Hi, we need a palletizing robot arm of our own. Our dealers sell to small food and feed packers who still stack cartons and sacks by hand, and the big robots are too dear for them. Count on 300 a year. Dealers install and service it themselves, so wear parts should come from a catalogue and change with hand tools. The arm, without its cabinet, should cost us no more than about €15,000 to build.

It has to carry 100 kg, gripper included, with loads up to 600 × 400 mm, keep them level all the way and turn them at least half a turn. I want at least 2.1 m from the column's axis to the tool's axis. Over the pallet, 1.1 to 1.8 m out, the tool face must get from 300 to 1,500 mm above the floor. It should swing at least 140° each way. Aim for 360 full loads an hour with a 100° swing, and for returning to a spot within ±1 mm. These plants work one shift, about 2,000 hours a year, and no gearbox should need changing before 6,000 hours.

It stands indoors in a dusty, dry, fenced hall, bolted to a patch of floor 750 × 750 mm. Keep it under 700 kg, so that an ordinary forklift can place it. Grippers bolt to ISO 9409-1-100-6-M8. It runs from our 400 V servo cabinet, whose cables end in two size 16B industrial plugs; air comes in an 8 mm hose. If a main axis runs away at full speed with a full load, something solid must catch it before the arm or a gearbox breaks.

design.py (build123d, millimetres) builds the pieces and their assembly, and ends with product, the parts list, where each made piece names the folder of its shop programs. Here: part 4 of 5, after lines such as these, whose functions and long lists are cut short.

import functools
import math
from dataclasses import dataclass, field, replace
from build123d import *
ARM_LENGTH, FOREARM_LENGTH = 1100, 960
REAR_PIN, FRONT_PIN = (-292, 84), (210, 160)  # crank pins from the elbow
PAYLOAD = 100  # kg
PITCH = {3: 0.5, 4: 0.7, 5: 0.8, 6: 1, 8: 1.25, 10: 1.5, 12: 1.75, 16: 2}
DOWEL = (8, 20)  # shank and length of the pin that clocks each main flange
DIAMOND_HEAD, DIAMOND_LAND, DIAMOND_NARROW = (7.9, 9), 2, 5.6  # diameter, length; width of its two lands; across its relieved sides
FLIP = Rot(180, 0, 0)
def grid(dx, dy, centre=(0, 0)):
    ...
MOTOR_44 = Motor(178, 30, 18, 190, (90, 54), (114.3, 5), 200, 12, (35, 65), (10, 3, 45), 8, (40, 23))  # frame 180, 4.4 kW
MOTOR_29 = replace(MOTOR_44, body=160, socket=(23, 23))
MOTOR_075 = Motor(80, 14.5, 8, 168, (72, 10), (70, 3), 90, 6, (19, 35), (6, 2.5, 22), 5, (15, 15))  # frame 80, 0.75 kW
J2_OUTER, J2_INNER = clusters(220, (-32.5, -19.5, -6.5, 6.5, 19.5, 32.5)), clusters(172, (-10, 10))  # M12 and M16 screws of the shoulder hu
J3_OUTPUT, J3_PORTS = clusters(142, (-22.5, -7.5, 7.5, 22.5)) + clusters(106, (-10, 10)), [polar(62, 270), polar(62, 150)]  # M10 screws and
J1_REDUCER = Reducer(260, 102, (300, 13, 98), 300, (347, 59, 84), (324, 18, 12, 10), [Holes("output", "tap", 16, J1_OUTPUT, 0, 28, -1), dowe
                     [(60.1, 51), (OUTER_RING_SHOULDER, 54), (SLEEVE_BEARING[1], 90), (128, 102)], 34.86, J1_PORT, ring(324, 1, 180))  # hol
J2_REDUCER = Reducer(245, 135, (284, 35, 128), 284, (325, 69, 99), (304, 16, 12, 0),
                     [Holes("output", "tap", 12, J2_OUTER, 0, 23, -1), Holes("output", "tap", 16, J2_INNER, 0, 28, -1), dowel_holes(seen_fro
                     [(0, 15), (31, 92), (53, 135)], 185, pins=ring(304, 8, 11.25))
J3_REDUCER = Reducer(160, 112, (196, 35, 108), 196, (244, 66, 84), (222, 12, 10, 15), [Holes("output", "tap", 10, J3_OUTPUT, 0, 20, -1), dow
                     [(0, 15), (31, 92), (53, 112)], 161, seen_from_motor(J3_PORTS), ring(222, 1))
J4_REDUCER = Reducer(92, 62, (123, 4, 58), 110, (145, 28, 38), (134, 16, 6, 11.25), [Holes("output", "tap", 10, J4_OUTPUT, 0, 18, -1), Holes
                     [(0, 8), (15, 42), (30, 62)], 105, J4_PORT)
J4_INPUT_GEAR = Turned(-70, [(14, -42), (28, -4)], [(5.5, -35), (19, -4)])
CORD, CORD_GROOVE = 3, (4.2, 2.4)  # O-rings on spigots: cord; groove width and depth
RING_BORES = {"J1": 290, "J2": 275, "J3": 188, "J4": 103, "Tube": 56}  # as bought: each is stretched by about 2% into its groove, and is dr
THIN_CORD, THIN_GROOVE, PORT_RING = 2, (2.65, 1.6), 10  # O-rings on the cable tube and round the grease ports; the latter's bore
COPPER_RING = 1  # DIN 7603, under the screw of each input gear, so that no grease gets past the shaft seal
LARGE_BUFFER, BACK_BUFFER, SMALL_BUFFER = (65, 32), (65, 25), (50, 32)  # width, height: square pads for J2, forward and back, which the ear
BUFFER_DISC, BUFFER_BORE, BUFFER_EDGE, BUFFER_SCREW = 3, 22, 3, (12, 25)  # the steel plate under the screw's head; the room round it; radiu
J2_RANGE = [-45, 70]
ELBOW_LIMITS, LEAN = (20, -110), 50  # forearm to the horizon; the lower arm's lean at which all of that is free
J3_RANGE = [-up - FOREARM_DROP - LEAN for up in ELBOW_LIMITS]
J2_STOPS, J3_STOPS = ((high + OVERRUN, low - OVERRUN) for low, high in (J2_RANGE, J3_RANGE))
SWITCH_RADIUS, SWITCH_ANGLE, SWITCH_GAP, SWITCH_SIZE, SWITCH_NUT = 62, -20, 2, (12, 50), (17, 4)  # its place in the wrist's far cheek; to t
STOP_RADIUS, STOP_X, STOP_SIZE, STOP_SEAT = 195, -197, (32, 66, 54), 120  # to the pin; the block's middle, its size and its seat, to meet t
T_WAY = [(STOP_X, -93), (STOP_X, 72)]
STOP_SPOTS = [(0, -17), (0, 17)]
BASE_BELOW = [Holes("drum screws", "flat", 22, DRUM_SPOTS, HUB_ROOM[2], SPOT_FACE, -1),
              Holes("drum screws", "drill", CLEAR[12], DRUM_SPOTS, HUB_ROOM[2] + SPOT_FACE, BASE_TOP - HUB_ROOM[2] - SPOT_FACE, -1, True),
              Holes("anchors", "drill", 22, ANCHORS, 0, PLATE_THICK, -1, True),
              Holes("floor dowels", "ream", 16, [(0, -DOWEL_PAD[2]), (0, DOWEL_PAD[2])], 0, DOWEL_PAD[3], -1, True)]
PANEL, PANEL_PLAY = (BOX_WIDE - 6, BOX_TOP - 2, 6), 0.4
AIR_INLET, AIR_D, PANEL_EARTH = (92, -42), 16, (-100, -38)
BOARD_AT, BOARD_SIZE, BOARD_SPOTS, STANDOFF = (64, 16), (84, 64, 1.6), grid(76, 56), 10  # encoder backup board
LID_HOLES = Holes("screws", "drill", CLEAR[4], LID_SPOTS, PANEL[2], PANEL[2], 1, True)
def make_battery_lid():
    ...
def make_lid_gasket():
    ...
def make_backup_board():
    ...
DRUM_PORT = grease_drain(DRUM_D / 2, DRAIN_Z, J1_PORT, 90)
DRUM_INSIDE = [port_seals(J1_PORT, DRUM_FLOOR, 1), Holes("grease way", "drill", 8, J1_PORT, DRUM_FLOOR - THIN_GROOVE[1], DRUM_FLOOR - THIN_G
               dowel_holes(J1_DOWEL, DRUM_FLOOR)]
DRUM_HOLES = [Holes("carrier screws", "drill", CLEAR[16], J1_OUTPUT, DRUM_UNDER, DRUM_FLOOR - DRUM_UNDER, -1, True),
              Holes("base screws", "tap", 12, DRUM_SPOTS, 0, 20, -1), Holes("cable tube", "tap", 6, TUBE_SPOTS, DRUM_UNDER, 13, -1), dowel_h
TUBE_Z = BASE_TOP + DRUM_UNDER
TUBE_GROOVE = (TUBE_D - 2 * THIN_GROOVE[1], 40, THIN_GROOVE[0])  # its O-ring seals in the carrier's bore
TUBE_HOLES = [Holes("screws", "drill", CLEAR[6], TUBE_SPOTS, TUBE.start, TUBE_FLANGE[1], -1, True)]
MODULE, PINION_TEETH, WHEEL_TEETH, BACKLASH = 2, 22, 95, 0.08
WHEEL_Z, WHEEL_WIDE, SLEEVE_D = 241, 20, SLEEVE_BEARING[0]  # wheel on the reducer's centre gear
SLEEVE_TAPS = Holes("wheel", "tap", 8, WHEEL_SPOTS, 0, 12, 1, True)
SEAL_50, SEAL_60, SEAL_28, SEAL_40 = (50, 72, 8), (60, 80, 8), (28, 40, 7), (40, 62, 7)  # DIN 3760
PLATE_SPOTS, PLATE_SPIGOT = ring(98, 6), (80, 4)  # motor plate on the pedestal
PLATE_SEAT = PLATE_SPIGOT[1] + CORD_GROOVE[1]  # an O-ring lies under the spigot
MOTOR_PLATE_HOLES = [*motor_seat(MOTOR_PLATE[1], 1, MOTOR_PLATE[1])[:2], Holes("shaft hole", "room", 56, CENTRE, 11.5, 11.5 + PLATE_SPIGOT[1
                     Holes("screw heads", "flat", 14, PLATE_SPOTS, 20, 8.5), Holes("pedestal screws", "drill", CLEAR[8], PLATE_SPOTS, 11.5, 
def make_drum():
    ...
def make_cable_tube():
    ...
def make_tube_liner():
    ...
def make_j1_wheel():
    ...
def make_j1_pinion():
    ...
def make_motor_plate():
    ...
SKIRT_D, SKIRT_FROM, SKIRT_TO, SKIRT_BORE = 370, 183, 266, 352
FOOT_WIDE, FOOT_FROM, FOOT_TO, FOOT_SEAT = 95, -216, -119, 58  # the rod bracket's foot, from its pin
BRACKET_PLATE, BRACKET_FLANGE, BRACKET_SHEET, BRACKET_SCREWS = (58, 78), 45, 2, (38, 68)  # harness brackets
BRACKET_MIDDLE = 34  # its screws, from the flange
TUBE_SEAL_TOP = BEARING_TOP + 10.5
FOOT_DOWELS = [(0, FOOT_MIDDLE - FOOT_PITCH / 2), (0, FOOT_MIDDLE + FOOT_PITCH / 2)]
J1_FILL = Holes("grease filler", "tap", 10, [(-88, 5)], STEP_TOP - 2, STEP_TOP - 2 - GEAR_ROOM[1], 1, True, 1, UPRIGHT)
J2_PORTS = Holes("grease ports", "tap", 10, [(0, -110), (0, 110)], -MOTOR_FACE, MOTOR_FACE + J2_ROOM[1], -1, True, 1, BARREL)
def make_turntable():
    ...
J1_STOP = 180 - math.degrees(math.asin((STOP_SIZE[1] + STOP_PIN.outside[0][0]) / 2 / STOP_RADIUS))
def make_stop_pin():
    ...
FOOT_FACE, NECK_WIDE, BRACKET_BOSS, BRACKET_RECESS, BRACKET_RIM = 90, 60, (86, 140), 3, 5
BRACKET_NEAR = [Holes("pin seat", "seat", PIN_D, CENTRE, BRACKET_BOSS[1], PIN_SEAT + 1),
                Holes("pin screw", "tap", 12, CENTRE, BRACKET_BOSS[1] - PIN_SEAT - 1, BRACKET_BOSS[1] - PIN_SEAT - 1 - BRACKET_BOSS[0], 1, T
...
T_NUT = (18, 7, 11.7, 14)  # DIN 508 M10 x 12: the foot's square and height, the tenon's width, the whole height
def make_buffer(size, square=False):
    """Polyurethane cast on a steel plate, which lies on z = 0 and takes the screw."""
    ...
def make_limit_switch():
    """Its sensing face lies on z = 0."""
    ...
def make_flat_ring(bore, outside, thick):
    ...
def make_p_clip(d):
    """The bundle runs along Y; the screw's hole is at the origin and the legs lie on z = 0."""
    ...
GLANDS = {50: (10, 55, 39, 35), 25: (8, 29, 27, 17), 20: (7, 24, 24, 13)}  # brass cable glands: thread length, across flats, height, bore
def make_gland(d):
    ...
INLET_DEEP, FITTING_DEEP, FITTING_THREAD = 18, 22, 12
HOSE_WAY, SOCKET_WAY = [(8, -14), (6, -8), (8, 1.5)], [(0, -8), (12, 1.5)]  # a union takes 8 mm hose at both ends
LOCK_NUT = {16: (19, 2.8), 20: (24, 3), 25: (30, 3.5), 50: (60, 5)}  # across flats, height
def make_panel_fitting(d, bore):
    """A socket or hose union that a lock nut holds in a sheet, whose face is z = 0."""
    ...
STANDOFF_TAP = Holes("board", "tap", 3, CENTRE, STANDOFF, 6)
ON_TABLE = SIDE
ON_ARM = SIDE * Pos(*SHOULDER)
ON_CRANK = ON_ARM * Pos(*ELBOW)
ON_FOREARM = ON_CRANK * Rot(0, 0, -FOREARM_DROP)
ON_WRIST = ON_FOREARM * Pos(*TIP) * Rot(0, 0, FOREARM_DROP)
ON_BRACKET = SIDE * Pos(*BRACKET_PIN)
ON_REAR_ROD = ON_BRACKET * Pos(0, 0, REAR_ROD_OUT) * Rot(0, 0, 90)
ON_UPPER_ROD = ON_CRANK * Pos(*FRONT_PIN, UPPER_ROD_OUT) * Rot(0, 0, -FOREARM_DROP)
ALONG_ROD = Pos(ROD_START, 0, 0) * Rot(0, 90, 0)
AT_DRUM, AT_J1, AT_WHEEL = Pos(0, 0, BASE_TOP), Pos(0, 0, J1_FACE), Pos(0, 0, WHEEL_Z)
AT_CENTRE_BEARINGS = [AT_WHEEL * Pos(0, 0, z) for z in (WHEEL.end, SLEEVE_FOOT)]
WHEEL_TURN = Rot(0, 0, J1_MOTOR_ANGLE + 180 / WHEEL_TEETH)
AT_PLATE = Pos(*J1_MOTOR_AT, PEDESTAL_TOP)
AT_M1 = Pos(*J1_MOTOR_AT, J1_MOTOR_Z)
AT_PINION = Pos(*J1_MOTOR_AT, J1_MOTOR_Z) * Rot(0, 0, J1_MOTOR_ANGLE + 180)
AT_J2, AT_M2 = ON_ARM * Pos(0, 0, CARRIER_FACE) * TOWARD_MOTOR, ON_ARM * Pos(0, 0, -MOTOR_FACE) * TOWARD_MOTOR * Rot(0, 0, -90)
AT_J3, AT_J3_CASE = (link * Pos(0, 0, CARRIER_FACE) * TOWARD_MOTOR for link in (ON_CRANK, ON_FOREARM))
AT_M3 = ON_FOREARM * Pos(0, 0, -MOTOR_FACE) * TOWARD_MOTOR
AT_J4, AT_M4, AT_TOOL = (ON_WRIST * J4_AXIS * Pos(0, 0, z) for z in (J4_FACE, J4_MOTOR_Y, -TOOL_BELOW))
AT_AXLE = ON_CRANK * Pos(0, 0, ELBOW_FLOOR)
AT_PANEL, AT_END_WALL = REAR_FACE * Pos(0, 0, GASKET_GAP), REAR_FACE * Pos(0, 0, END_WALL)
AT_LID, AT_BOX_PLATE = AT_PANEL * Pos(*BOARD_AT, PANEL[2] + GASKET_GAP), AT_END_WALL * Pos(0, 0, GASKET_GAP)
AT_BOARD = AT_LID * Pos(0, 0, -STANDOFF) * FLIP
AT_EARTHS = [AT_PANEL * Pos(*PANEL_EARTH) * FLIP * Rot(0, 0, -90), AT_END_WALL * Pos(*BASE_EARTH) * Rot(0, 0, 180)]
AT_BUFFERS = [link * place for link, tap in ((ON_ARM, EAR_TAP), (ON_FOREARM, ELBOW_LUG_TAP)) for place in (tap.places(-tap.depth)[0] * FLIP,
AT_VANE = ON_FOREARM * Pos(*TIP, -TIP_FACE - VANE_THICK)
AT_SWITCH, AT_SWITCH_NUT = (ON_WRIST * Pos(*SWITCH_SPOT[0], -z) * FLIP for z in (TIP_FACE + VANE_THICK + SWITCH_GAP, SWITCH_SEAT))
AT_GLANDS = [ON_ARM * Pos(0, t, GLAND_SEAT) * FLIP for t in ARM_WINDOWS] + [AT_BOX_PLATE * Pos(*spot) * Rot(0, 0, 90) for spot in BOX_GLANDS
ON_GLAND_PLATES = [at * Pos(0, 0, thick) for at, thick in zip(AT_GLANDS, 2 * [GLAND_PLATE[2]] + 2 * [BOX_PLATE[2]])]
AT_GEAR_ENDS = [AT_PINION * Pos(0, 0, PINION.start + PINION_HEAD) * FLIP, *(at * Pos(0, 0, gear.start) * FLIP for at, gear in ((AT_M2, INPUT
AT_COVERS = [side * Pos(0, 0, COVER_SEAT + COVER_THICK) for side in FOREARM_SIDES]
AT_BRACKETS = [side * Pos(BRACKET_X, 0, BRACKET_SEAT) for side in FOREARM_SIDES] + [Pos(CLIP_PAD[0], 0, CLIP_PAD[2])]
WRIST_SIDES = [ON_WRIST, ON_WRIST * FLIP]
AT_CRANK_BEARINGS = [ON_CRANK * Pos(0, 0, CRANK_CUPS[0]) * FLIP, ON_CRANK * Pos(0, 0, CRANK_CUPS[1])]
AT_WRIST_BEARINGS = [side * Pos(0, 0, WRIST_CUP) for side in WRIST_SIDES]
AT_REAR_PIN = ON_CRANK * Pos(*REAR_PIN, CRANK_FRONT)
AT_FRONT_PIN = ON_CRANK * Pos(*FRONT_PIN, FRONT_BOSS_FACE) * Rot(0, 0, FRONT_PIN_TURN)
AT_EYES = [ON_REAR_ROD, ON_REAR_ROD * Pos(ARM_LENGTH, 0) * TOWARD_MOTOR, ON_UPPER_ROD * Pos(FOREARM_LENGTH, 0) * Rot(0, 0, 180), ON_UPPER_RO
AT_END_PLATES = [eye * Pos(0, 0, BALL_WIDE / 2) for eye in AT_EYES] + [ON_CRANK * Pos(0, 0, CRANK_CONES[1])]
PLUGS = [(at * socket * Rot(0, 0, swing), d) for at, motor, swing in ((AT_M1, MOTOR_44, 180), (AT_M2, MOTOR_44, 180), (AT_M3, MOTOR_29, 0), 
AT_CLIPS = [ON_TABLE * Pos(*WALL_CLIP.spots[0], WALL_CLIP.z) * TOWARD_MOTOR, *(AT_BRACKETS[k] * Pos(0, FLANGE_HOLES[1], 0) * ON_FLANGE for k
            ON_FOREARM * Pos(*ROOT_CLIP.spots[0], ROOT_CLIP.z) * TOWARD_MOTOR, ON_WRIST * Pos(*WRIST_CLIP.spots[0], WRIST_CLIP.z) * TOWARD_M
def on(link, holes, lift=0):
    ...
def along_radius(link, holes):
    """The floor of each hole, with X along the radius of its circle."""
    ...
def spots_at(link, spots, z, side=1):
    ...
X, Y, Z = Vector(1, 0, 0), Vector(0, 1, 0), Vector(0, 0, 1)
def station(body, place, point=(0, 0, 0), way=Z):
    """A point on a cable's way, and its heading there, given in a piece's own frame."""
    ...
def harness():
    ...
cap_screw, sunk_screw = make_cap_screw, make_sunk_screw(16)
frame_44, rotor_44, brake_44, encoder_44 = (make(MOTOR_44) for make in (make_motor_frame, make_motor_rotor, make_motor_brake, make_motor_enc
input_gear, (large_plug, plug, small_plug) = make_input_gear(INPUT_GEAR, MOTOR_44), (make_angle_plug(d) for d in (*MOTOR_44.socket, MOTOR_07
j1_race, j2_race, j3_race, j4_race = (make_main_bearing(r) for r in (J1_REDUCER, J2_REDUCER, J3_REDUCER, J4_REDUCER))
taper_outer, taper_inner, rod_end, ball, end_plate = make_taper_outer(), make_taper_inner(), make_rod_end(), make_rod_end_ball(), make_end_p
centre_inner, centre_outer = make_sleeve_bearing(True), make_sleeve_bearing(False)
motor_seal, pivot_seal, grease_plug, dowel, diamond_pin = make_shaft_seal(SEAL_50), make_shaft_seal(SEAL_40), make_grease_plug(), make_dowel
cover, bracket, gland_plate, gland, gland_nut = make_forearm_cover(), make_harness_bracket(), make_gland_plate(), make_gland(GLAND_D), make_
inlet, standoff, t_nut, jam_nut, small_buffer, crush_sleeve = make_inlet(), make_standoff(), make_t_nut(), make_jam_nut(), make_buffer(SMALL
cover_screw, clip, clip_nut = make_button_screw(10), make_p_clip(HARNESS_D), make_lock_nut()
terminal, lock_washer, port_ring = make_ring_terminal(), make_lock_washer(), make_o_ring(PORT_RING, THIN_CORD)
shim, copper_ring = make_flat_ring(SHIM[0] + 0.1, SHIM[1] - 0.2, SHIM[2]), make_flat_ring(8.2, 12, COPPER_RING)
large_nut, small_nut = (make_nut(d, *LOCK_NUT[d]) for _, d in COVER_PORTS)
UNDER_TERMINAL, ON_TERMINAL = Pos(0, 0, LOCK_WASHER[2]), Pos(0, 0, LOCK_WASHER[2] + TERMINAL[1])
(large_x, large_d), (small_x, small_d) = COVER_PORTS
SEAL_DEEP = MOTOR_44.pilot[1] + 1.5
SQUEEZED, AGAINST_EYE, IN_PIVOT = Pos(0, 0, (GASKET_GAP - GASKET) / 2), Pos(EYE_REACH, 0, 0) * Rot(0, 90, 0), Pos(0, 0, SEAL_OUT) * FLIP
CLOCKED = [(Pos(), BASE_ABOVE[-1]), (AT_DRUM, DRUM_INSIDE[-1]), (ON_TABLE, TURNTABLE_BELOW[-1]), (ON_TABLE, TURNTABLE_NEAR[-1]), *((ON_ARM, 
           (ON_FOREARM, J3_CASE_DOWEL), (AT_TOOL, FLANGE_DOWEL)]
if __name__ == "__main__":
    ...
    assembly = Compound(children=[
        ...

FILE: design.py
        AT_PANEL * Pos(*AIR_INLET) * FLIP * make_nut(AIR_D, *LOCK_NUT[AIR_D]),  # Air inlet nut-1
        *[at * UNDER_TERMINAL * terminal for at in AT_EARTHS],  # Earth terminal
        *[at * lift * lock_washer for at in AT_EARTHS for lift in (Pos(), ON_TERMINAL)],  # Earth lock washer
        *[at * ON_TERMINAL * UNDER_TERMINAL * cap_screw(5, 8) for at in AT_EARTHS],  # Earth screw
        AT_PANEL * Pos(*BOARD_AT, PANEL[2]) * SQUEEZED * make_lid_gasket(),  # Lid gasket-1
        AT_LID * make_battery_lid(),  # Battery lid-1
        *[p * cap_screw(4, 12) for p in on(AT_LID, LID_HOLES)],  # Lid screw
        *[p * standoff for p in spots_at(AT_LID, BOARD_SPOTS, 0, -1)],  # Standoff
        AT_BOARD * make_backup_board(),  # Backup board-1
        *[p * cap_screw(3, 6) for p in spots_at(AT_BOARD, BOARD_SPOTS, BOARD_SIZE[2])],  # Board screw
        AT_DRUM * make_drum(),  # Drum-1
        *[p * cap_screw(12, 40) for p in on(Pos(), BASE_BELOW[1])],  # Drum screw
        *[p * cap_screw(16, 55) for p in on(AT_DRUM, DRUM_HOLES[0])],  # J1 carrier screw
        Pos(0, 0, TUBE_Z) * make_cable_tube(),  # Cable tube-1
        Pos(0, 0, TUBE_Z + TUBE_GROOVE[1] + TUBE_GROOVE[2] / 2) * make_o_ring(TUBE_GROOVE[0], THIN_CORD),  # Tube O-ring-1
        *[p * cap_screw(6, 16) for p in on(Pos(0, 0, TUBE_Z), TUBE_HOLES[0])],  # Tube screw
        Pos(0, 0, TUBE_Z) * make_tube_liner(),  # Tube liner-1
        *[p * diamond_pin for link, holes in CLOCKED for p in along_radius(link, holes)],  # Diamond pin
        *[p * port_ring for link, holes in ((AT_DRUM, DRUM_INSIDE[0]), (ON_ARM, J3_PORT_SEALS), (AT_TOOL, FLANGE_INSIDE[0])) for p in on(link, holes, -holes.depth / 2)],  # Port O-ring
        AT_J1 * make_reducer_carrier(J1_REDUCER),  # J1 reducer carrier-1
        AT_J1 * make_reducer_case(J1_REDUCER),  # J1 reducer case-1
        *[AT_J1 * Pos(0, 0, z) * j1_race for z in race_heights(J1_REDUCER)],  # J1 main bearing
        AT_J1 * Pos(0, 0, J1_REDUCER.seal_z) * make_o_ring(J1_REDUCER.seal_bore),  # J1 O-ring-1
        *[p * cap_screw(12, 45) for p in spots_at(AT_J1, J1_REDUCER.spots, J1_REDUCER.flange[1], -1)],  # J1 case screw
        AT_WHEEL * WHEEL_TURN * make_centre_gear(),  # J1 centre gear-1
        AT_WHEEL * WHEEL_TURN * make_j1_wheel(),  # J1 wheel-1
        *[p * cap_screw(8, 30) for p in on(AT_WHEEL * WHEEL_TURN, SLEEVE_TAPS, WHEEL_WIDE)],  # Wheel screw
        *[at * centre_inner for at in AT_CENTRE_BEARINGS],  # Centre bearing inner ring
        *[at * centre_outer for at in AT_CENTRE_BEARINGS],  # Centre bearing outer ring
        Pos(0, 0, TUBE_SEAL_TOP) * FLIP * make_shaft_seal(SEAL_60),  # Tube seal-1
        ON_TABLE * make_turntable(),  # Turntable-1
        Pos(STOP_RADIUS, 0, SKIRT_FROM) * make_stop_pin(),  # Stop pin-1
        AT_PLATE * Pos(0, 0, CORD_GROOVE[1] / 2 - PLATE_SEAT) * make_o_ring(PLATE_SPIGOT[0] - 2 * CORD),  # Motor plate O-ring-1
        AT_PLATE * make_motor_plate(),  # Motor plate-1
        *[p * cap_screw(8, 25) for p in on(AT_PLATE, MOTOR_PLATE_HOLES[-1])],  # Motor plate screw
        *[at * Pos(0, 0, -SEAL_DEEP) * FLIP * motor_seal for at in (AT_M1, AT_M2, AT_M3)],  # Motor seal
        AT_M1 * frame_44,  # J1 motor stator-1
        AT_PINION * rotor_44,  # J1 motor rotor-1
        AT_M1 * brake_44,  # J1 motor brake-1
        AT_M1 * encoder_44,  # J1 motor encoder-1
        AT_PINION * make_j1_pinion(),  # J1 pinion-1
        *[at * copper_ring for at in AT_GEAR_ENDS[:3]],  # Copper ring
        AT_GEAR_ENDS[0] * Pos(0, 0, COPPER_RING) * cap_screw(8, 50),  # Pinion screw-1
        *[p * cap_screw(12, 35) for at in (AT_M1, AT_M2) for p in spots_at(at, MOTOR_44.spots, MOTOR_44.flange)],  # Motor screw
        AT_J2 * make_reducer_carrier(J2_REDUCER),  # J2 reducer carrier-1
        AT_J2 * make_reducer_case(J2_REDUCER),  # J2 reducer case-1
        *[AT_J2 * Pos(0, 0, z) * j2_race for z in race_heights(J2_REDUCER)],  # J2 main bearing
        AT_J2 * Pos(0, 0, J2_REDUCER.seal_z) * make_o_ring(J2_REDUCER.seal_bore),  # J2 O-ring-1
        *[p * cap_screw(12, 50) for p in spots_at(AT_J2, J2_REDUCER.spots, J2_REDUCER.flange[1], -1)],  # J2 case screw
        AT_M2 * frame_44,  # J2 motor stator-1
        AT_M2 * rotor_44,  # J2 motor rotor-1
        AT_M2 * brake_44,  # J2 motor brake-1
        AT_M2 * encoder_44,  # J2 motor encoder-1
        AT_M2 * input_gear,  # J2 input gear-1
        *[at * Pos(0, 0, COPPER_RING) * cap_screw(8, 90) for at in AT_GEAR_ENDS[1:3]],  # Input gear screw
        ON_BRACKET * make_rod_bracket(),  # Rod bracket-1
        *[p * cap_screw(12, 35) for p in on(ON_BRACKET, BRACKET_NEAR[3])],  # Rod bracket screw
        *[p * dowel for p in spots_at(ON_BRACKET, FOOT_DOWELS, FOOT_SEAT - 14)],  # Dowel
        ON_BRACKET * Pos(0, 0, BRACKET_BOSS[1]) * make_bracket_pin(),  # Bracket pin-1
        ON_ARM * make_lower_arm(),  # Lower arm-1
        *[p * cap_screw(12, 65) for p in spots_at(ON_ARM, J2_OUTER, SCREW_PAD)],  # J2 outer screw
        *[p * cap_screw(16, 70) for p in spots_at(ON_ARM, J2_INNER, SCREW_PAD)],  # J2 inner screw
        AT_BUFFERS[0] * make_buffer(LARGE_BUFFER, square=True),  # Large buffer-1
        AT_BUFFERS[1] * make_buffer(BACK_BUFFER, square=True),  # Back buffer-1
        *[at * small_buffer for at in AT_BUFFERS[2:]],  # Small buffer
        *[at * Pos(0, 0, BUFFER_DISC) * cap_screw(*BUFFER_SCREW) for at in AT_BUFFERS],  # Buffer screw
        *[at * gland_plate for at in AT_GLANDS[:2]],  # Gland plate
        *[at * gland for at in ON_GLAND_PLATES],  # Gland
        *[at * FLIP * gland_nut for at in AT_GLANDS],  # Gland nut
        *[p * cap_screw(6, 16) for p in on(ON_ARM, GLAND_SCREWS, GLAND_PLATE[2])],  # Gland plate screw
        *[p * grease_plug for p in on(AT_DRUM, DRUM_PORT) + on(ON_TABLE, J1_FILL) + on(ON_TABLE, J2_PORTS) + on(ON_ARM, J3_PLUGS) + on(AT_M4, J4_FILL) + on(AT_TOOL, FLANGE_DRAIN)],  # Grease plug
        AT_J3 * make_reducer_carrier(J3_REDUCER),  # J3 reducer carrier-1
        AT_J3_CASE * make_reducer_case(J3_REDUCER),  # J3 reducer case-1
        *[AT_J3_CASE * Pos(0, 0, z) * j3_race for z in race_heights(J3_REDUCER)],  # J3 main bearing
        AT_J3_CASE * Pos(0, 0, J3_REDUCER.seal_z) * make_o_ring(J3_REDUCER.seal_bore),  # J3 O-ring-1
        *[p * cap_screw(10, 40) for p in spots_at(AT_J3_CASE, J3_REDUCER.spots, J3_REDUCER.flange[1], -1)],  # J3 case screw
        AT_M3 * make_motor_frame(MOTOR_29),  # J3 motor stator-1
        AT_M3 * make_motor_rotor(MOTOR_29),  # J3 motor rotor-1
        AT_M3 * make_motor_brake(MOTOR_29),  # J3 motor brake-1
        AT_M3 * make_motor_encoder(MOTOR_29),  # J3 motor encoder-1
        AT_M3 * input_gear,  # J3 input gear-1
        *[p * cap_screw(12, 40) for p in spots_at(AT_M3, MOTOR_29.spots, MOTOR_29.flange)],  # J3 motor screw
        ON_FOREARM * make_forearm(),  # Forearm-1
        *[at * Pos(COVER_ENDS[0], 0, -COVER_THICK) * cover for at in AT_COVERS],  # Forearm cover
        *[p * cover_screw for at in AT_COVERS for p in spots_at(at, COVER_SCREWS, 0)],  # Cover screw
        AT_VANE * make_limit_vane(),  # Limit vane-1
        *[p * cover_screw for p in spots_at(AT_VANE, VANE_SPOTS, 0, -1)],  # Vane screw
        AT_COVERS[0] * Pos(large_x, 0) * make_panel_fitting(large_d, SOCKET_WAY),  # Tool socket-1
        AT_COVERS[0] * Pos(small_x, 0) * make_panel_fitting(small_d, HOSE_WAY),  # Air outlet-1
        AT_COVERS[1] * Pos(large_x, 0) * make_gland(large_d),  # J4 power gland-1
        AT_COVERS[1] * Pos(small_x, 0) * make_gland(small_d),  # J4 encoder gland-1
        *[at * Pos(large_x, 0, -COVER_THICK) * FLIP * large_nut for at in AT_COVERS],  # Large cover nut
        *[at * Pos(small_x, 0, -COVER_THICK) * FLIP * small_nut for at in AT_COVERS],  # Small cover nut
        *[at * bracket for at in AT_BRACKETS],  # Harness bracket
        *[p * cap_screw(5, 10) for at in AT_BRACKETS for p in spots_at(at, grid(*BRACKET_SCREWS, (BRACKET_MIDDLE, 0)), BRACKET_SHEET)],  # Harness bracket screw
        AT_CLIPS[0] * make_p_clip(TRUNK_D),  # Trunk clip-1
        *[AT_CLIPS[k] * clip for k in (1, 3)],  # Harness clip
        AT_CLIPS[2] * make_p_clip(BRANCH_D),  # Branch clip-1
        AT_CLIPS[4] * make_p_clip(WRIST_LEADS_D),  # Wrist clip-1
        *[at * Pos(0, 0, 2) * cap_screw(6, 12) for at in AT_CLIPS],  # Clip screw
        *[at * Pos(0, 0, -BRACKET_SHEET) * FLIP * clip_nut for at in AT_CLIPS[1:3]],  # Clip nut
        AT_AXLE * make_crank_axle(),  # Crank axle-1
        *[p * cap_screw(10, 60) for p in spots_at(AT_AXLE, J3_OUTPUT, AXLE_FLANGE[1])],  # J3 carrier screw
        ON_CRANK * make_bell_crank(),  # Bell crank-1
        AT_CRANK_BEARINGS[0] * IN_PIVOT * pivot_seal,  # Crank seal-1
        *[at * taper_outer for at in AT_CRANK_BEARINGS + AT_WRIST_BEARINGS],  # Taper bearing outer ring
        *[at * taper_inner for at in AT_CRANK_BEARINGS + AT_WRIST_BEARINGS],  # Taper bearing inner ring
        ON_CRANK * Pos(0, 0, CRANK_CUPS[0]) * make_crank_spacer(),  # Crank spacer-1
        *[at * shim for at in (AT_CRANK_BEARINGS[1] * FLIP, ON_WRIST * Pos(0, 0, POCKET_FLOOR - SHIM[2]))],  # Shim
        ON_CRANK * Pos(0, 0, CRANK_FRONT) * make_crank_cap(),  # Crank cap-1
        AT_REAR_PIN * make_rear_crank_pin(),  # Rear crank pin-1
        AT_FRONT_PIN * make_front_crank_pin(),  # Front crank pin-1
        *[p * sunk_screw for at in [ON_CRANK * Pos(0, 0, CRANK_FRONT)] + [side * Pos(0, 0, CHEEK_FACE) for side in WRIST_SIDES] for p in on(at, CAP_HOLES)],  # Cap screw
        *[p * sunk_screw for at in (AT_REAR_PIN, AT_FRONT_PIN) for p in on(at, PIN_HOLES)],  # Pin flange screw
        ON_REAR_ROD * ALONG_ROD * make_rear_rod(),  # Rear rod-1
        ON_UPPER_ROD * ALONG_ROD * Rot(0, 0, 90) * make_upper_rod(),  # Upper rod-1
        *[AT_EYES[k] * rod_end for k in (0, 3)],  # Rod end
        *[AT_EYES[k] * ball for k in (0, 3)],  # Rod end ball
        *[AT_EYES[k] * rod_end for k in (1, 2)],  # Left-hand rod end
        *[AT_EYES[k] * ball for k in (1, 2)],  # Left-hand rod end ball
        *[AT_EYES[k] * AGAINST_EYE * jam_nut for k in (0, 3)],  # Jam nut
        *[AT_EYES[k] * AGAINST_EYE * jam_nut for k in (1, 2)],  # Left-hand jam nut
        *[at * end_plate for at in AT_END_PLATES],  # End plate
        *[at * cap_screw(12, 25) for at in [AT_END_PLATES[k] * Pos(0, 0, END_PLATE[1]) for k in (1, 3, 4)] + [ON_WRIST * Pos(0, 0, WRIST_SLEEVE.start) * FLIP]],  # End screw
        AT_END_PLATES[0] * Pos(0, 0, END_PLATE[1]) * cap_screw(12, 120),  # Bracket pin screw-1
        AT_END_PLATES[2] * Pos(0, 0, END_PLATE[1]) * cap_screw(12, 100),  # Horn pin screw-1
        ON_WRIST * make_wrist_housing(),  # Wrist housing-1
        ON_WRIST * Pos(*FRONT_PIN, HORN_BOSS[1]) * make_horn_pin(),  # Horn pin-1
        ON_WRIST * make_wrist_shaft(),  # Wrist shaft-1
        ON_WRIST * make_wrist_sleeve(),  # Wrist sleeve-1
        ON_WRIST * make_wrist_spacer(),  # Wrist spacer-1
        ON_WRIST * make_wrist_ring(),  # Wrist ring-1
        *[at * IN_PIVOT * pivot_seal for at in AT_WRIST_BEARINGS],  # Wrist seal
        WRIST_SIDES[1] * Pos(0, 0, CHEEK_FACE) * make_wrist_cap(),  # Wrist cap-1
        AT_SWITCH * make_limit_switch(),  # Limit switch-1
        AT_SWITCH_NUT * make_nut(SWITCH_SIZE[0], *SWITCH_NUT),  # Limit switch nut-1
        AT_M4 * make_j4_adapter(),  # J4 adapter-1
        AT_M4 * Pos(0, 0, -4.5) * FLIP * make_shaft_seal(SEAL_28),  # J4 motor seal-1
        AT_J4 * make_reducer_carrier(J4_REDUCER),  # J4 reducer carrier-1
        AT_J4 * make_reducer_case(J4_REDUCER),  # J4 reducer case-1
        *[AT_J4 * Pos(0, 0, z) * j4_race for z in race_heights(J4_REDUCER)],  # J4 main bearing
        AT_J4 * Pos(0, 0, J4_REDUCER.seal_z) * make_o_ring(J4_REDUCER.seal_bore),  # J4 O-ring-1
        *[p * cap_screw(6, 30) for p in spots_at(AT_J4, J4_REDUCER.spots, J4_REDUCER.flange[1], -1)],  # J4 case screw
        AT_M4 * make_motor_frame(MOTOR_075),  # J4 motor stator-1
        AT_M4 * make_motor_rotor(MOTOR_075),  # J4 motor rotor-1
        AT_M4 * make_motor_brake(MOTOR_075),  # J4 motor brake-1
        AT_M4 * make_motor_encoder(MOTOR_075),  # J4 motor encoder-1
        AT_M4 * make_input_gear(J4_INPUT_GEAR, MOTOR_075),  # J4 input gear-1
        AT_GEAR_ENDS[3] * make_flat_ring(5.2, 9, COPPER_RING),  # J4 copper ring-1
        AT_GEAR_ENDS[3] * Pos(0, 0, COPPER_RING) * cap_screw(5, 45),  # J4 input gear screw-1

        *[p * cap_screw(6, 20) for p in spots_at(AT_M4, MOTOR_075.spots, MOTOR_075.flange)],  # J4 motor screw
        AT_TOOL * make_tool_flange(),  # Tool flange-1
        *[p * cap_screw(10, 25) for p in on(AT_TOOL, FLANGE_FIXING)],  # Tool flange screw
        *[PLUGS[k][0] * large_plug for k in (0, 2)],  # Large motor plug
        *[PLUGS[k][0] * plug for k in (1, 3, 4, 5)],  # Motor plug
        *[at * small_plug for at, _ in PLUGS[6:]],  # J4 motor plug
    ])

    YELLOW, BLACK = "#f5a216 paint", "black paint"
    IRON, LIGHT, SHEET, SHAFT, PLAIN, FOAM = "ductile iron", "aluminium A356", "mild steel S235", "alloy steel 42CrMo4", "steel C45", ("foam", "black rubber")
    made = {"Base": ("cast iron", BLACK), "Stop block": (PLAIN, "blackened steel"), "Stop pin": (SHAFT, "blackened steel"), "Drum": (IRON, YELLOW),
            "Crush sleeve": (SHEET, "blackened steel"), "Limit vane": (SHEET, YELLOW),
            "Connector plate": (SHEET, BLACK), "Battery lid": (SHEET, BLACK), "Box gland plate": (SHEET, BLACK), "Backup board": ("FR4", "green plastic"),
            "Box partition": (SHEET, BLACK), "Box gasket": FOAM, "Connector plate gasket": FOAM, "Lid gasket": FOAM, "Tube liner": ("acetal (POM)", "black plastic"),
            "Cable tube": (PLAIN, "blackened steel"), "J1 wheel": (SHAFT, "steel"), "J1 pinion": (SHAFT, "steel"), "Turntable": (IRON, YELLOW),
            "Motor plate": (SHEET, "blackened steel"), "Rod bracket": (IRON, YELLOW), "Bracket pin": (SHAFT, YELLOW), "Lower arm": (IRON, YELLOW), "Gland plate": (SHEET, YELLOW),
            "Forearm": (LIGHT, YELLOW), "Forearm cover": (SHEET, BLACK), "Harness bracket": ("steel DC01", BLACK), "Crank axle": (SHAFT, YELLOW), "Bell crank": (IRON, YELLOW),
            "Crank spacer": (PLAIN, "blackened steel"), "Crank cap": (PLAIN, YELLOW), "Rear crank pin": (SHAFT, YELLOW), "Front crank pin": (SHAFT, YELLOW),
            "Rear rod": ("structural steel S355", YELLOW), "Upper rod": ("structural steel S355", YELLOW), "End plate": (PLAIN, YELLOW), "Wrist housing": (LIGHT, YELLOW),
            "Horn pin": (SHAFT, YELLOW), "Wrist shaft": (SHAFT, YELLOW), "Wrist sleeve": (SHAFT, "blackened steel"), "Wrist spacer": (PLAIN, "blackened steel"), "Wrist ring": (PLAIN, "blackened steel"), "Wrist cap": (PLAIN, YELLOW),
            "J4 adapter": ("aluminium 6061-T6", YELLOW), "Tool flange": (PLAIN, "blackened steel")}
    pieces = {name: {"folder": name.lower().replace(" ", "_"), "material": material, "finish": finish} for name, (material, finish) in made.items()}

    def thread(male, d, pitch, start, end, **more):
        return {"male": male, "d": d, "pitch": pitch, "from": list(start), "to": list(end)} | more

    def socket_thread(male, at, d):
        return thread(male, d, 1.5 if d > 23 else 1, at.position, (at * Pos(0, 0, d / 2)).position)

    def buy(name, what, material, finish, grams, threads=()):
        pieces[name] = {"bought": what, "material": material, "finish": finish, "grams": grams} | ({"threads": list(threads)} if threads else {})

    # The tube line knows no hand of thread: a rod's program marks its second thread LEFT for the setter of the die head
    for name, between_pins in (("Rear rod", ARM_LENGTH), ("Upper rod", FOREARM_LENGTH)):
        long = between_pins - 2 * ROD_START
        pieces[name]["threads"] = [thread(True, ROD_D, ROD_PITCH, (0, 0, 0), (0, 0, ROD_THREAD)), thread(True, ROD_D, ROD_PITCH, (0, 0, long), (0, 0, long - ROD_THREAD), hand="left")]

    # Cap screws are class 12.9. They are set with medium thread locker, which is not listed among the joins
    for name, size in {"Stop block screw": "M10x60", "Connector plate screw": "M6x20", "Connector screw": "M4x10", "Lid screw": "M4x12", "Earth screw": "M5x8", "Board screw": "M3x6", "Drum screw": "M12x40",
                       "J1 carrier screw": "M16x55", "Tube screw": "M6x16", "J1 case screw": "M12x45", "Wheel screw": "M8x30", "Box gland plate screw": "M6x16", "Motor plate screw": "M8x25",
                       "Pinion screw": "M8x50", "Motor screw": "M12x35", "Input gear screw": "M8x90", "Gland plate screw": "M6x16", "Clip screw": "M6x12", "J4 input gear screw": "M5x45",
                       "J4 motor screw": "M6x20", "Tool flange screw": "M10x25", "J3 motor screw": "M12x40", "Crush sleeve screw": "M8x12", "Buffer screw": "M{}x{}".format(*BUFFER_SCREW)}.items():
        pieces[name] = {"bought": f"ISO4762 {size}", "finish": "blackened steel"}
    for name, size in {"J2 case screw": "M12x50", "Rod bracket screw": "M12x35", "J2 outer screw": "M12x65", "J2 inner screw": "M16x70", "J3 carrier screw": "M10x60", "End screw": "M12x25",
                       "Bracket pin screw": "M12x120", "J4 case screw": "M6x30"}.items():
        pieces[name] = {"bought": f"ISO4762 {size}", "finish": YELLOW}
    pieces |= {"J3 case screw": {"bought": "ISO4762 M10x40", "finish": "zinc steel"}, "Harness bracket screw": {"bought": "ISO4762 M5x10", "finish": "zinc steel"},
               "Cap screw": {"bought": "ISO10642 M5x16", "finish": YELLOW}, "Pin flange screw": {"bought": "ISO10642 M5x16", "finish": YELLOW},
               "Cover screw": {"bought": "ISO7380 M4x10", "finish": "blackened steel"}, "Clip nut": {"bought": "ISO7040 M6"}, "Dowel": {"bought": "ISO2338 10x30"},
               "Horn pin screw": {"bought": "ISO4762 M12x100", "finish": "zinc steel"}, "Vane screw": {"bought": "ISO7380 M4x10", "finish": "zinc steel"}}

    # The crankshaft bores open through each output face, so all four faces go together with anaerobic flange sealant inside and round their screws
    for axis, reducer, what, kg, finish in (("J1", J1_REDUCER, "hollow cycloidal reducer, RV-200C class, flange 347, 34.86:1, 1960 N m", (13, 36, 1, 2.5), "steel"),
                                            ("J2", J2_REDUCER, "cycloidal reducer, RV-320E class, flange 325, 185:1, 3136 N m", (12.5, 40, 1.2, 0.9), YELLOW),
                                            ("J3", J3_REDUCER, "cycloidal reducer, RV-110E class, flange 244, 161:1, 1078 N m", (6.3, 14, 0.6, 0.9), YELLOW),
                                            ("J4", J4_REDUCER, "cycloidal reducer, RV-20E class, flange 145, 105:1, 167 N m", (1.8, 2.7, 0.08, 0.1), YELLOW)):
        buy(f"{axis} reducer case", what, "alloy steel", finish, 1000 * kg[0])
        buy(f"{axis} reducer carrier", what, "alloy steel", "steel", 1000 * kg[1], [t for holes in reducer.output if holes.kind == "tap" for t in holes.threads()])
        buy(f"{axis} main bearing", what, "bearing steel 100Cr6", "steel", 1000 * kg[2])
        buy("J1 centre gear" if axis == "J1" else f"{axis} input gear", what, "alloy steel", "steel", 1000 * kg[3], SLEEVE_TAPS.threads() if axis == "J1" else ())
    for name, bore, cord in (*((f"{place} O-ring", bore, THIN_CORD if place == "Tube" else CORD) for place, bore in RING_BORES.items()),
                             ("Motor plate O-ring", PLATE_SPIGOT[0] - 2 * CORD, CORD), ("Port O-ring", PORT_RING, THIN_CORD)):
        pieces[name] = {"bought": f"ORING {bore:g}x{cord}", "material": "rubber NBR", "finish": "black rubber"}
    for axis, motor, what, brake, kg, finish in (("J1", MOTOR_44, "frame 180, 400 V 4.4 kW, 28.4 N m", 72, (15, 5.5, 2, 0.5), BLACK), ("J2", MOTOR_44, "frame 180, 400 V 4.4 kW, 28.4 N m", 72, (15, 5.5, 2, 0.5), YELLOW),
                                                 ("J3", MOTOR_29, "frame 180, 400 V 2.9 kW, 18.6 N m", 25, (12, 4, 2, 0.5), BLACK), ("J4", MOTOR_075, "frame 80, 400 V 0.75 kW, 2.39 N m", 2.4, (2, 0.8, 0.5, 0.2), BLACK)):
        what = f"AC servo motor {what}, with thermal protector, 24 V spring brake of {brake} N m and multi-turn absolute encoder"
        buy(f"{axis} motor stator", what, "aluminium", finish, 1000 * kg[0], [socket_thread(True, at, d) for at, d in motor.sockets])
        buy(f"{axis} motor rotor", what, "steel", "steel", 1000 * kg[1], motor.end_hole.threads())
        buy(f"{axis} motor brake", what, "steel", "steel", 1000 * kg[2])
        buy(f"{axis} motor encoder", what, "aluminium", finish, 1000 * kg[3])
    for name, size, grams in (("Motor seal", SEAL_50, 37), ("Tube seal", SEAL_60, 39), ("Crank seal", SEAL_40, 25), ("Wrist seal", SEAL_40, 25)):
        buy(name, "rotary shaft seal {} x {} x {}, type A, nbr".format(*size), "rubber", "black rubber", grams)
    buy("J4 motor seal", "rotary shaft seal {} x {} x {}, type A, fkm".format(*SEAL_28), "rubber", "black rubber", 10)
    for half, grams in (("outer", (56, 70)), ("inner", (114, 80))):
        buy(f"Taper bearing {half} ring", "taper roller bearing 32006, 30 x 55 x 17", "bearing steel 100Cr6", "ground steel", grams[0])
        buy(f"Centre bearing {half} ring", "deep groove ball bearing 61816, 80 x 100 x 10", "bearing steel 100Cr6", "ground steel", grams[1])
    for name, nut, hand in (("Rod end", "Jam nut", "right"), ("Left-hand rod end", "Left-hand jam nut", "left")):
        eye = f"rod end with a ball of series K and a short round shank, female M30 x 2 {hand}-hand, bore 30, 88 kN"
        buy(name, eye, "steel", YELLOW, 650, [thread(False, ROD_D, ROD_PITCH, (EYE_REACH, 0, 0), (EYE_REACH - EYE_THREAD, 0, 0), hand=hand)])
        buy(f"{name} ball", eye, "bearing steel", YELLOW, 280)
        buy(nut, f"thin hex nut ISO 8675 M30x2 {hand}-hand, 46 across flats, 15 high", "steel", YELLOW, 125, [thread(False, ROD_D, ROD_PITCH, (0, 0, 0), (0, 0, JAM_NUT[1]), hand=hand)])
    for name, form, (wide, high), grams in (("Large buffer", "square", LARGE_BUFFER, 225), ("Back buffer", "square", BACK_BUFFER, 195), ("Small buffer", "round", SMALL_BUFFER, 98)):
        buy(name, f"{form} stop buffer {wide} x {high}, polyurethane 95 Shore A on a steel plate, counterbored for M{BUFFER_SCREW[0]}", "TPU", "#d98a1c plastic", grams)
    buy("Limit switch", "fail-safe inductive proximity switch M12x1, 50 long, flush, 3 mm, 24 V 30 mA, two safety outputs, IP67, with moulded lead", "brass", "nickel", 30,
        [thread(True, SWITCH_SIZE[0], 1, (0, 0, 0), (0, 0, SWITCH_SIZE[1] - 8))])
    buy("Limit switch nut", "hex lock nut M12x1, {} across flats, {} high".format(*SWITCH_NUT), "brass", "nickel", 4, [thread(False, SWITCH_SIZE[0], 1, (0, 0, 0), (0, 0, SWITCH_NUT[1]))])
    buy("T-nut", "T-slot nut DIN 508 M10 x 12, class 10", "steel", "blackened steel", 21, [thread(False, 10, PITCH[10], (0, 0, T_NUT[3] - T_NUT[1]), (0, 0, -T_NUT[1]))])
    buy("Diamond pin", f"diamond dowel pin, hardened and ground, shank {DOWEL[0]} p6, head {DIAMOND_HEAD[0]} x {DIAMOND_HEAD[1]} with lands of {DIAMOND_LAND}, {DOWEL[1]} long", "steel", "ground steel", 6)
    buy("Shim", "shim ring {} x {} x {}, steel, DIN 988".format(*SHIM), "steel", "steel", 3)
    buy("Copper ring", "flat sealing ring DIN 7603 8 x 12 x 1, copper, for M8", "copper", "copper", 0.5)
    buy("J4 copper ring", "flat sealing ring DIN 7603 5 x 9 x 1, copper, for M5", "copper", "copper", 0.4)
    buy("Grease plug", "taper screw plug DIN906 M10x1, steel, hexagon socket 5", "mild steel S235", "blackened steel", 4, [thread(True, 10, 1, (0, 0, 0), (0, 0, -8))])
    # A gland's body, dome nut and seal are one solid with its widest bore; the M50 ones are split, with a hole for each line and a spring that earths its screen; the M20 one has two holes
    for name, d, least, grams in (("Gland", GLAND_D, 24, 340), ("J4 power gland", large_d, 10, 73), ("J4 encoder gland", small_d, 7, 47)):
        buy(name, f"brass cable gland M{d} x 1.5, cable {least} to {GLANDS[d][3]} mm, IP68", "brass", "nickel", grams, [thread(True, d, 1.5, (0, 0, 0), (0, 0, -GLANDS[d][0]))])
    for name, d, grams in (("Gland nut", GLAND_D, 45), ("Air inlet nut", AIR_D, 3), ("Large cover nut", large_d, 7), ("Small cover nut", small_d, 4)):
        flats, high = LOCK_NUT[d]
        buy(name, f"hex lock nut M{d}x1.5, {flats} across flats, {high} high", "brass", "nickel", grams, [thread(False, d, 1.5, (0, 0, 0), (0, 0, high))])
    buy("Power connector", "heavy-duty connector 16B, bulkhead housing, modular insert of 12 x 40 A and 8 x 16 A + PE, 500 V", "aluminium", "dark grey paint", 220)
    buy("Signal connector", "heavy-duty connector 16B, bulkhead housing, modular insert of 48 poles + PE, 250 V 10 A", "aluminium", "dark grey paint", 200)
    for name, what, d, material, finish, grams in (("Air inlet", "push-in bulkhead union 8 mm, 10 bar", AIR_D, "brass", "nickel", 25),
                                                   ("Air outlet", "flush push-in bulkhead union 8 mm, 10 bar", small_d, "PA6", "black plastic", 8),
                                                   ("Tool socket", "flush circular panel socket, 12 poles, 24 V 2 A", large_d, "PA6", "black plastic", 14)):
        buy(name, f"{what}, M{d}x1.5", material, finish, grams, [thread(True, d, 1.5, (0, 0, 0), (0, 0, -FITTING_THREAD))])
    buy("Earth terminal", "insulated ring terminal DIN 46237 5-6, for M5 and 4 to 6 mm2", "copper", "tin", 1.6)
    buy("Earth lock washer", "toothed lock washer DIN 6798 A, M5", "spring steel", "zinc steel", 0.2)
    buy("Standoff", "brass spacer pillar M3 x 10, male and female", "brass", "brass", 2, [thread(True, 3, 0.5, (0, 0, 0), (0, 0, -6)), *STANDOFF_TAP.threads()])
    for name, d, grams in (("Trunk clip", TRUNK_D, 26), ("Harness clip", HARNESS_D, 20), ("Branch clip", BRANCH_D, 18), ("Wrist clip", WRIST_LEADS_D, 14)):
        buy(name, f"rubber-lined steel clip DIN 3016-1, {d} x 15, for M6", "zinc steel", "black rubber", grams)
    # On J3 and J4 the power plug and the encoder plug share one shell; their inserts and keys differ
    for name, d, amps, grams in (("Large motor plug", MOTOR_44.socket[0], 70, 420), ("Motor plug", MOTOR_44.socket[1], 30, 130), ("J4 motor plug", MOTOR_075.socket[0], 9, 45)):
        buy(name, f"keyed angle plug M{d} with coupling nut, 630 V {amps} A", "zinc", "dark grey paint", grams, [socket_thread(False, Pos(), d)])

    def copies(name, *numbers):
        """copies("Pin", 3) is Pin-3; copies("Pin", 1, 4) is Pin-1 to Pin-4."""
        return [f"{name}-{k}" for k in range(numbers[0], numbers[-1] + 1)]

    def one(*names):
        return [f"{name}-1" for name in names]

    def motor_case(axis):
        return one(f"{axis} motor stator", f"{axis} motor brake", f"{axis} motor encoder")

    def reducer_case(axis):
        return one(f"{axis} reducer case") + copies(f"{axis} main bearing", 1, 2)

    def put(names, way=None, travel=60):
        return {"put": [names] if isinstance(names, str) else names} | ({"from": list(way), "travel": travel} if way else {})

    def screw_in(name, link, holes):
        return put(name, station("", on(link, holes)[0])[2], 25)

    def buffer_steps(name, k):
        return [put(part, station("", AT_BUFFERS[k - 1])[2]) for part in (name, f"Buffer screw-{k}")]

    def crush_steps(k, way):
        return [put(f"Crush sleeve-{k}", way), put(f"Crush sleeve screw-{k}", way, 100)]

    def t_nut_step(k):
        return {"put": [f"T-nut-{k}"], "path": [[0, T_WAY[0][1] - STOP_SPOTS[k - 1][1], 0], [0, 0, 70]]}

    def stretch(name):
        return {"put": [name], "in_place": "opened"}  # an O-ring is stretched over its spigot and drops into the groove

    def group(name, *steps):
        return {"group": name, "steps": list(steps)}

    def reducer_steps(axis):
        return [put(reducer_case(axis) + one(f"{axis} reducer carrier")), stretch(f"{axis} O-ring-1")]

    def motor_group(axis, gear, washer, screw, way):
        return group(f"{axis} motor", put(motor_case(axis) + one(f"{axis} motor rotor")), put(gear, way, 80), put(washer, way), put(screw, way, 100))

    def earth_steps(k, way):
        return [put(name, way, 130) for name in (f"Earth lock washer-{2 * k - 1}", f"Earth terminal-{k}", f"Earth lock washer-{2 * k}", f"Earth screw-{k}")]

    def hinge(name, parent, child, place, axis=Y, limits=None, **more):
        return {"name": name, "type": "hinge", "on": parent, "moves": child, "at": list(place.position), "axis": list(axis)} | ({"range": limits} if limits else {}) | more

    def pin_steps(k, screw, way):
        return [put(f"End plate-{k}", way), put(screw, way, 130)]

    ALONG = station("", ON_FOREARM, way=X)[2]
    J1_RATIO = J1_REDUCER.ratio * WHEEL_TEETH / PINION_TEETH
    product = {
        "name": "Four-axis palletizing robot, 100 kg",
        "yearly": 300,
        "pieces": pieces,
        "bodies": {
            "base": ["Base-1"],
            "turntable": one("Turntable", "J1 O-ring", "Centre bearing outer ring", "Tube seal", "Stop pin", "Motor plate O-ring", "Motor plate", "J2 O-ring", "Rod bracket", "Bracket pin", "Rod end ball",
                             "End plate", "Bracket pin screw", "Clip nut", "Trunk clip", "Harness clip") + reducer_case("J1") + reducer_case("J2") + motor_case("J1") + motor_case("J2")
            + copies("J1 case screw", 1, 18) + copies("Motor plate screw", 1, 6) + copies("Motor seal", 1, 2) + copies("Motor screw", 1, 8) + copies("J2 case screw", 1, 16) + copies("Rod bracket screw", 1, 4)
            + copies("Dowel", 1, 2) + copies("Diamond pin", 3, 4) + copies("Grease plug", 2, 4) + copies("Harness bracket", 3) + copies("Harness bracket screw", 9, 12) + copies("Clip screw", 1, 2)
            + copies("Large motor plug", 1, 2) + copies("Motor plug", 1, 2),
            "J1 centre gear": one("J1 centre gear", "J1 wheel") + copies("Centre bearing inner ring", 1, 2) + copies("Wheel screw", 1, 6),
            "J1 rotor": one("J1 motor rotor", "J1 pinion", "Copper ring", "Pinion screw"),
            "J2 rotor": one("J2 motor rotor", "J2 input gear", "Input gear screw") + ["Copper ring-2"],
            "lower arm": one("Lower arm", "J2 reducer carrier", "J3 reducer carrier", "Crank axle", "Crank spacer", "Shim", "Large buffer", "Back buffer") + copies("J2 outer screw", 1, 18) + copies("J2 inner screw", 1, 6)
            + copies("Gland plate", 1, 2) + copies("Gland", 1, 2) + copies("Gland nut", 1, 2) + copies("Gland plate screw", 1, 8) + copies("Grease plug", 5, 6) + copies("J3 carrier screw", 1, 18)
            + copies("Taper bearing inner ring", 1, 2) + copies("Port O-ring", 2, 3) + copies("Diamond pin", 5, 6) + copies("Buffer screw", 1, 2) + ["End plate-5", "End screw-3"],
            "forearm": one("Forearm", "J3 O-ring", "Tool socket", "Air outlet", "J4 power gland", "J4 encoder gland", "Branch clip", "Limit vane") + reducer_case("J3") + motor_case("J3")
            + copies("Large cover nut", 1, 2) + copies("Small cover nut", 1, 2) + copies("J3 case screw", 1, 12) + copies("J3 motor screw", 1, 4) + copies("Forearm cover", 1, 2) + copies("Cover screw", 1, 8)
            + copies("Harness bracket", 1, 2) + copies("Harness bracket screw", 1, 8) + copies("Wrist seal", 1, 2) + copies("Taper bearing outer ring", 3, 4) + copies("Motor plug", 3, 4)
            + copies("Clip screw", 3, 4) + copies("Small buffer", 1, 2) + copies("Buffer screw", 3, 4) + copies("Vane screw", 1, 3) + ["Motor seal-3", "Harness clip-2", "Clip nut-2", "Diamond pin-7"],
            "J3 rotor": one("J3 motor rotor", "J3 input gear") + ["Copper ring-3", "Input gear screw-2"],
            "crank": one("Bell crank", "Crank seal", "Crank cap", "Rear crank pin", "Front crank pin") + copies("Taper bearing outer ring", 1, 2) + copies("Cap screw", 1, 4)
            + copies("Pin flange screw", 1, 8) + copies("End screw", 1, 2) + ["Left-hand rod end ball-1", "Rod end ball-2", "End plate-2", "End plate-4"],
            "rear rod": one("Rear rod", "Rod end", "Left-hand rod end", "Jam nut", "Left-hand jam nut"),
            "upper rod": ["Upper rod-1", "Rod end-2", "Left-hand rod end-2", "Jam nut-2", "Left-hand jam nut-2"],
            "wrist": one("Wrist housing", "Wrist shaft", "Wrist sleeve", "Wrist spacer", "Wrist ring", "Wrist cap", "Wrist clip", "Horn pin", "Horn pin screw", "J4 adapter", "J4 motor seal", "J4 O-ring")
            + reducer_case("J4") + motor_case("J4") + copies("Taper bearing inner ring", 3, 4) + copies("Cap screw", 5, 12) + copies("J4 case screw", 1, 16) + copies("J4 motor screw", 1, 4)
            + copies("J4 motor plug", 1, 2) + ["Limit switch-1", "Limit switch nut-1", "End screw-4", "Shim-2", "Clip screw-5", "Grease plug-7", "Left-hand rod end ball-2", "End plate-3"],
            "J4 rotor": one("J4 motor rotor", "J4 input gear", "J4 copper ring", "J4 input gear screw"),
            "flange": one("Tool flange", "J4 reducer carrier") + copies("Tool flange screw", 1, 6) + ["Grease plug-8", "Port O-ring-4", "Diamond pin-8"]},
        "joins": [[a, b, "press"] for a, b in (("Tube seal-1", "Turntable-1"), ("Motor seal-1", "Motor plate-1"), ("Motor seal-2", "Turntable-1"), ("Motor seal-3", "Forearm-1"),
                                               ("J4 motor seal-1", "J4 adapter-1"), ("Crank seal-1", "Bell crank-1"), ("Wrist seal-1", "Forearm-1"), ("Wrist seal-2", "Forearm-1"),
                                               ("Tube liner-1", "Cable tube-1"), ("Stop pin-1", "Turntable-1"), ("Dowel-1", "Turntable-1"), ("Dowel-2", "Turntable-1"),
                                               *zip(copies("Diamond pin", 1, 8), one("Base", "Drum", "Turntable", "Turntable", "Lower arm", "Lower arm", "Forearm", "Tool flange")))]
        + [["Box partition-1", "Box gland plate-1", "weld"]],
        # The controller limits J2 and J3 together, so that the forearm stays within ELBOW_LIMITS; past them the limit switch cuts the drives. Each joint's own range ends at its buffers.
        # The four rod ends are ball joints that work as hinges
        "joints": [hinge("J1", "base", "turntable", AT_J1, Z, [-165, 165]),
                   hinge("J2", "turntable", "lower arm", AT_J2, Y, J2_RANGE, after={"J3": 25}),
                   hinge("J3", "lower arm", "forearm", AT_J3, Y, J3_RANGE, after={"J2": LEAN}),
                   hinge("wrist pivot", "forearm", "wrist", ON_WRIST), hinge("J4", "wrist", "flange", AT_J4, Z, [-360, 360]),
                   hinge("crank", "lower arm", "crank", AT_CRANK_BEARINGS[0]), hinge("rear rod", "turntable", "rear rod", AT_EYES[0]), hinge("upper rod", "crank", "upper rod", AT_EYES[3]),
                   hinge("J1 centre gear", "turntable", "J1 centre gear", AT_WHEEL, Z), hinge("J1 rotor", "turntable", "J1 rotor", AT_M1, Z), hinge("J2 rotor", "turntable", "J2 rotor", AT_M2),
                   hinge("J3 rotor", "forearm", "J3 rotor", AT_M3), hinge("J4 rotor", "wrist", "J4 rotor", AT_M4, Z)],
        "stops": [{"joint": joint, "at": at, "between": [a, b]} for joint, at, a, b in (
            ("J1", J1_STOP, "Stop pin-1", "Stop block-1"), ("J1", -J1_STOP, "Stop pin-1", "Stop block-1"), ("J2", J2_STOPS[0], "Large buffer-1", "Turntable-1"), ("J2", J2_STOPS[1], "Back buffer-1", "Turntable-1"),
            ("J3", J3_STOPS[0], "Small buffer-1", "Lower arm-1"), ("J3", J3_STOPS[1], "Small buffer-2", "Lower arm-1"))],
        "loops": [{"between": ["rear rod", "crank"], "at": list(AT_EYES[1].position), "axis": list(Y)}, {"between": ["upper rod", "wrist"], "at": list(AT_EYES[2].position), "axis": list(Y)}],
        "couples": [{"follows": "J1 centre gear", "drive": "J1", "ratio": -J1_REDUCER.ratio, "between": ["J1 centre gear-1", "J1 reducer carrier-1"], "unit": True},
                    {"follows": "J1 rotor", "drive": "J1 centre gear", "ratio": -WHEEL_TEETH / PINION_TEETH, "between": ["J1 pinion-1", "J1 wheel-1"]}]
        + [{"follows": f"{axis} rotor", "drive": axis, "ratio": ratio, "between": one(f"{axis} input gear", f"{axis} reducer carrier"), "unit": True}
           for axis, ratio in (("J2", J2_REDUCER.ratio), ("J3", -J3_REDUCER.ratio), ("J4", J4_REDUCER.ratio))],
        # Rated torque is the lesser of the reducer's rating and motor x ratio x 0.85; speeds are at the motors' top speed, 3000 rpm (J4: 4500).
        # With the full load far out, the controller holds J2 to 3.5 rad/s2, and to 2.5 while J1 swings, which keeps the J1 bearing within its 8820 N m
        "drives": [{"joint": axis, "by": one(f"{axis} motor stator", f"{axis} motor rotor"), "rated": rated, "peak": peak, "speed": int(6 * rpm / ratio), "brake": True}
                   for axis, rated, peak, rpm, ratio in (("J1", 1960, 4900, 3000, J1_RATIO), ("J2", 3136, 7840, 3000, J2_REDUCER.ratio),
                                                         ("J3", 1078, 2695, 3000, J3_REDUCER.ratio), ("J4", 167, 412, 4500, J4_REDUCER.ratio))],
        "tools": [{"on": "Tool flange-1", "at": list(AT_TOOL.position), "payload_kg": PAYLOAD}],
        # The cabinet (left out) takes 3 x 380 V, 10 kVA, through a 25 A breaker. It holds four servo drives, the brake relays and a two-channel stop circuit, whose contactors cut the drives and let the brakes close.
        # Power connector: J1 and J2 motors 400 V, 16.5 A (40 A peak), by "J1 power" and "J2 power", 4 x 4 mm2; J3 motor 11.9 A (28 A peak) by "J3 power", 4 x 2.5 mm2;
        #   J4 motor 2.6 A (8 A peak) by "J4 power", 4 x 1.5 mm2. All twelve phases have 40 A contacts. Each cable has a pair for its brake: 24 V, 1 A (J4 0.5 A), from its relay.
        #   PE goes to each stator, and by two 6 mm2 leads to the earth screws of the connector plate and of the base.
        # Signal connector: each encoder 5 V, 0.2 A from its drive, with its data pair and the winding thermistor, by "J1 encoder" to "J4 encoder"; 24 V, 2 A (fused in the cabinet) and the gripper's signals by "tool".
        #   Limit switch: 24 V, 30 mA from the stop circuit, and its two outputs back to that circuit's two channels, by "limit", 4 x 0.34 mm2. Off the vane, or with a broken lead, it cuts the drives;
        #   a key on the pendant bridges it, at creep speed, to drive back.
        # Backup board: 3.6 V, under 1 mA, from its lithium cell through a 50 mA fuse, by four pairs that join the encoder cables at the signal connector. Air: 6 bar by the hose "air" to the outlet at the wrist.
        # The cables are screened up to the connectors' modules, and rated for a twist of 360 degrees a metre. Trunk and loops lie in slit sleeves, which are not drawn
        "cables": harness(),
        "order": [
            group("J1 reducer", *reducer_steps("J1"), put(["Centre bearing inner ring-2", "Centre bearing outer ring-2"], Z), put("J1 centre gear-1", Z),
                  put("J1 wheel-1", Z), put(copies("Wheel screw", 1, 6), Z), put(one("Centre bearing inner ring", "Centre bearing outer ring"), Z)),
            group("column", put("Turntable-1"), put(["Tube seal-1", "Diamond pin-3", "Stop pin-1"], -Z, 130), put("@J1 reducer", -Z, 130), put(copies("J1 case screw", 1, 18), -Z),
                  group("drum", put("Drum-1"), put(["Port O-ring-1", "Diamond pin-2"], Z), put("Grease plug-1", Y)), put("@drum", -Z), put(copies("J1 carrier screw", 1, 9), -Z),
                  group("tube", put("Cable tube-1"), put("Tube liner-1", Z, 230), stretch("Tube O-ring-1")), put("@tube", -Z, 220), put(copies("Tube screw", 1, 4), -Z),
                  group("stop block", put("Stop block-1"), *crush_steps(1, -Y), *crush_steps(2, Y)),
                  group("base", put("Base-1"), put("Diamond pin-1", Z), t_nut_step(2), t_nut_step(1), put("@stop block", Z), put(copies("Stop block screw", 1, 2), Z, 90)),
                  put("@base", -Z, 100), put(copies("Drum screw", 1, 12), -Z, 110)),
            put("@column"), put("Grease plug-2", Z), put("Diamond pin-4", -Y),
            put("Motor plate O-ring-1", Z), put("Motor plate-1", Z, 400), put(copies("Motor plate screw", 1, 6), Z), put("Motor seal-1", Z),
            motor_group("J1", "J1 pinion-1", "Copper ring-1", "Pinion screw-1", -Z), put("@J1 motor", Z, 480), put(copies("Motor screw", 1, 4), Z, 220),
            group("J2 reducer", *reducer_steps("J2")), put("@J2 reducer", -Y, 100), put(copies("J2 case screw", 1, 16), -Y),
            put(["Motor seal-2", *copies("Grease plug", 3, 4)], Y), motor_group("J2", "J2 input gear-1", "Copper ring-2", "Input gear screw-1", -Y), put("@J2 motor", Y, 200), put(copies("Motor screw", 5, 8), Y, 220),
            put(copies("Dowel", 1, 2), -Y), put("Rod bracket-1", -Y), put(copies("Rod bracket screw", 1, 4), -Y), put("Bracket pin-1", -Y),
            *[group(f"gland {k}", put(f"Gland plate-{k}"), put(f"Gland-{k}", Y), put(f"Gland nut-{k}", -Y)) for k in (1, 2)],
            group("lower arm", put("Lower arm-1"), put("@gland 1", Y), put("@gland 2", Y), put(copies("Gland plate screw", 1, 8), Y), put(copies("Grease plug", 5, 6), -Y, 100),
                  put(copies("Port O-ring", 2, 3) + copies("Diamond pin", 5, 6), Y), *buffer_steps("Large buffer-1", 1), *buffer_steps("Back buffer-1", 2)),
            put("@lower arm", -Y), put(copies("J2 outer screw", 1, 18) + copies("J2 inner screw", 1, 6), -Y, 130),
            group("J3 reducer", *reducer_steps("J3")), motor_group("J3", "J3 input gear-1", "Copper ring-3", "Input gear screw-2", -Y),
            group("near cover", put("Forearm cover-1"), put(one("Tool socket", "Air outlet"), -Y), put(one("Large cover nut", "Small cover nut"), Y)),
            group("far cover", put("Forearm cover-2"), put(one("J4 power gland", "J4 encoder gland"), Y), put(["Large cover nut-2", "Small cover nut-2"], -Y)),
            group("forearm", put("Forearm-1"), put("Diamond pin-7", -Y), put("@J3 reducer", -Y), put(copies("J3 case screw", 1, 12), -Y),
                  put("Motor seal-3", Y), put("@J3 motor", Y, 160), put(copies("J3 motor screw", 1, 4), Y, 200),
                  *[put(name, -Y) for name in ("Taper bearing outer ring-3", "Taper bearing inner ring-3", "Wrist seal-1")],
                  *[put(name, Y, 80) for name in ("Wrist spacer-1", "Shim-2", "Wrist ring-1", "Taper bearing outer ring-4", "Taper bearing inner ring-4", "Wrist seal-2")],
                  put("Limit vane-1", Y), put(copies("Vane screw", 1, 3), Y), *buffer_steps("Small buffer-1", 3), *buffer_steps("Small buffer-2", 4),
                  put("@near cover", -Y), put(copies("Cover screw", 1, 4), -Y), put("@far cover", Y), put(copies("Cover screw", 5, 8), Y), put("Harness bracket-1", -Y), put(copies("Harness bracket screw", 1, 4), -Y)),
            put("@forearm", Y), put("Crank axle-1", -Y, 100), put(copies("J3 carrier screw", 1, 18), -Y, 130),
            group("crank", put("Bell crank-1"), *[put(name, Y) for name in one("Taper bearing outer ring", "Taper bearing inner ring", "Crank seal")], put("Taper bearing outer ring-2", -Y)),
            put("@crank", -Y, 100), put("Crank spacer-1", -Y, 80), put("Shim-1", -Y), put("Taper bearing inner ring-2", -Y), *pin_steps(5, "End screw-3", -Y), put("Crank cap-1", -Y), put(copies("Cap screw", 1, 4), -Y),
            group("J4 reducer", *reducer_steps("J4")), motor_group("J4", "J4 input gear-1", "J4 copper ring-1", "J4 input gear screw-1", -Z),
            group("J4 cartridge", put("J4 adapter-1"), put(["J4 motor seal-1", "Grease plug-7"], Z), put("@J4 motor", Z, 90), put(copies("J4 motor screw", 1, 4), Z, 180), put("@J4 reducer", -Z, 80)),
            group("flange", put("Tool flange-1"), put(["Diamond pin-8", "Port O-ring-4"], Z), screw_in("Grease plug-8", AT_TOOL, FLANGE_DRAIN)),
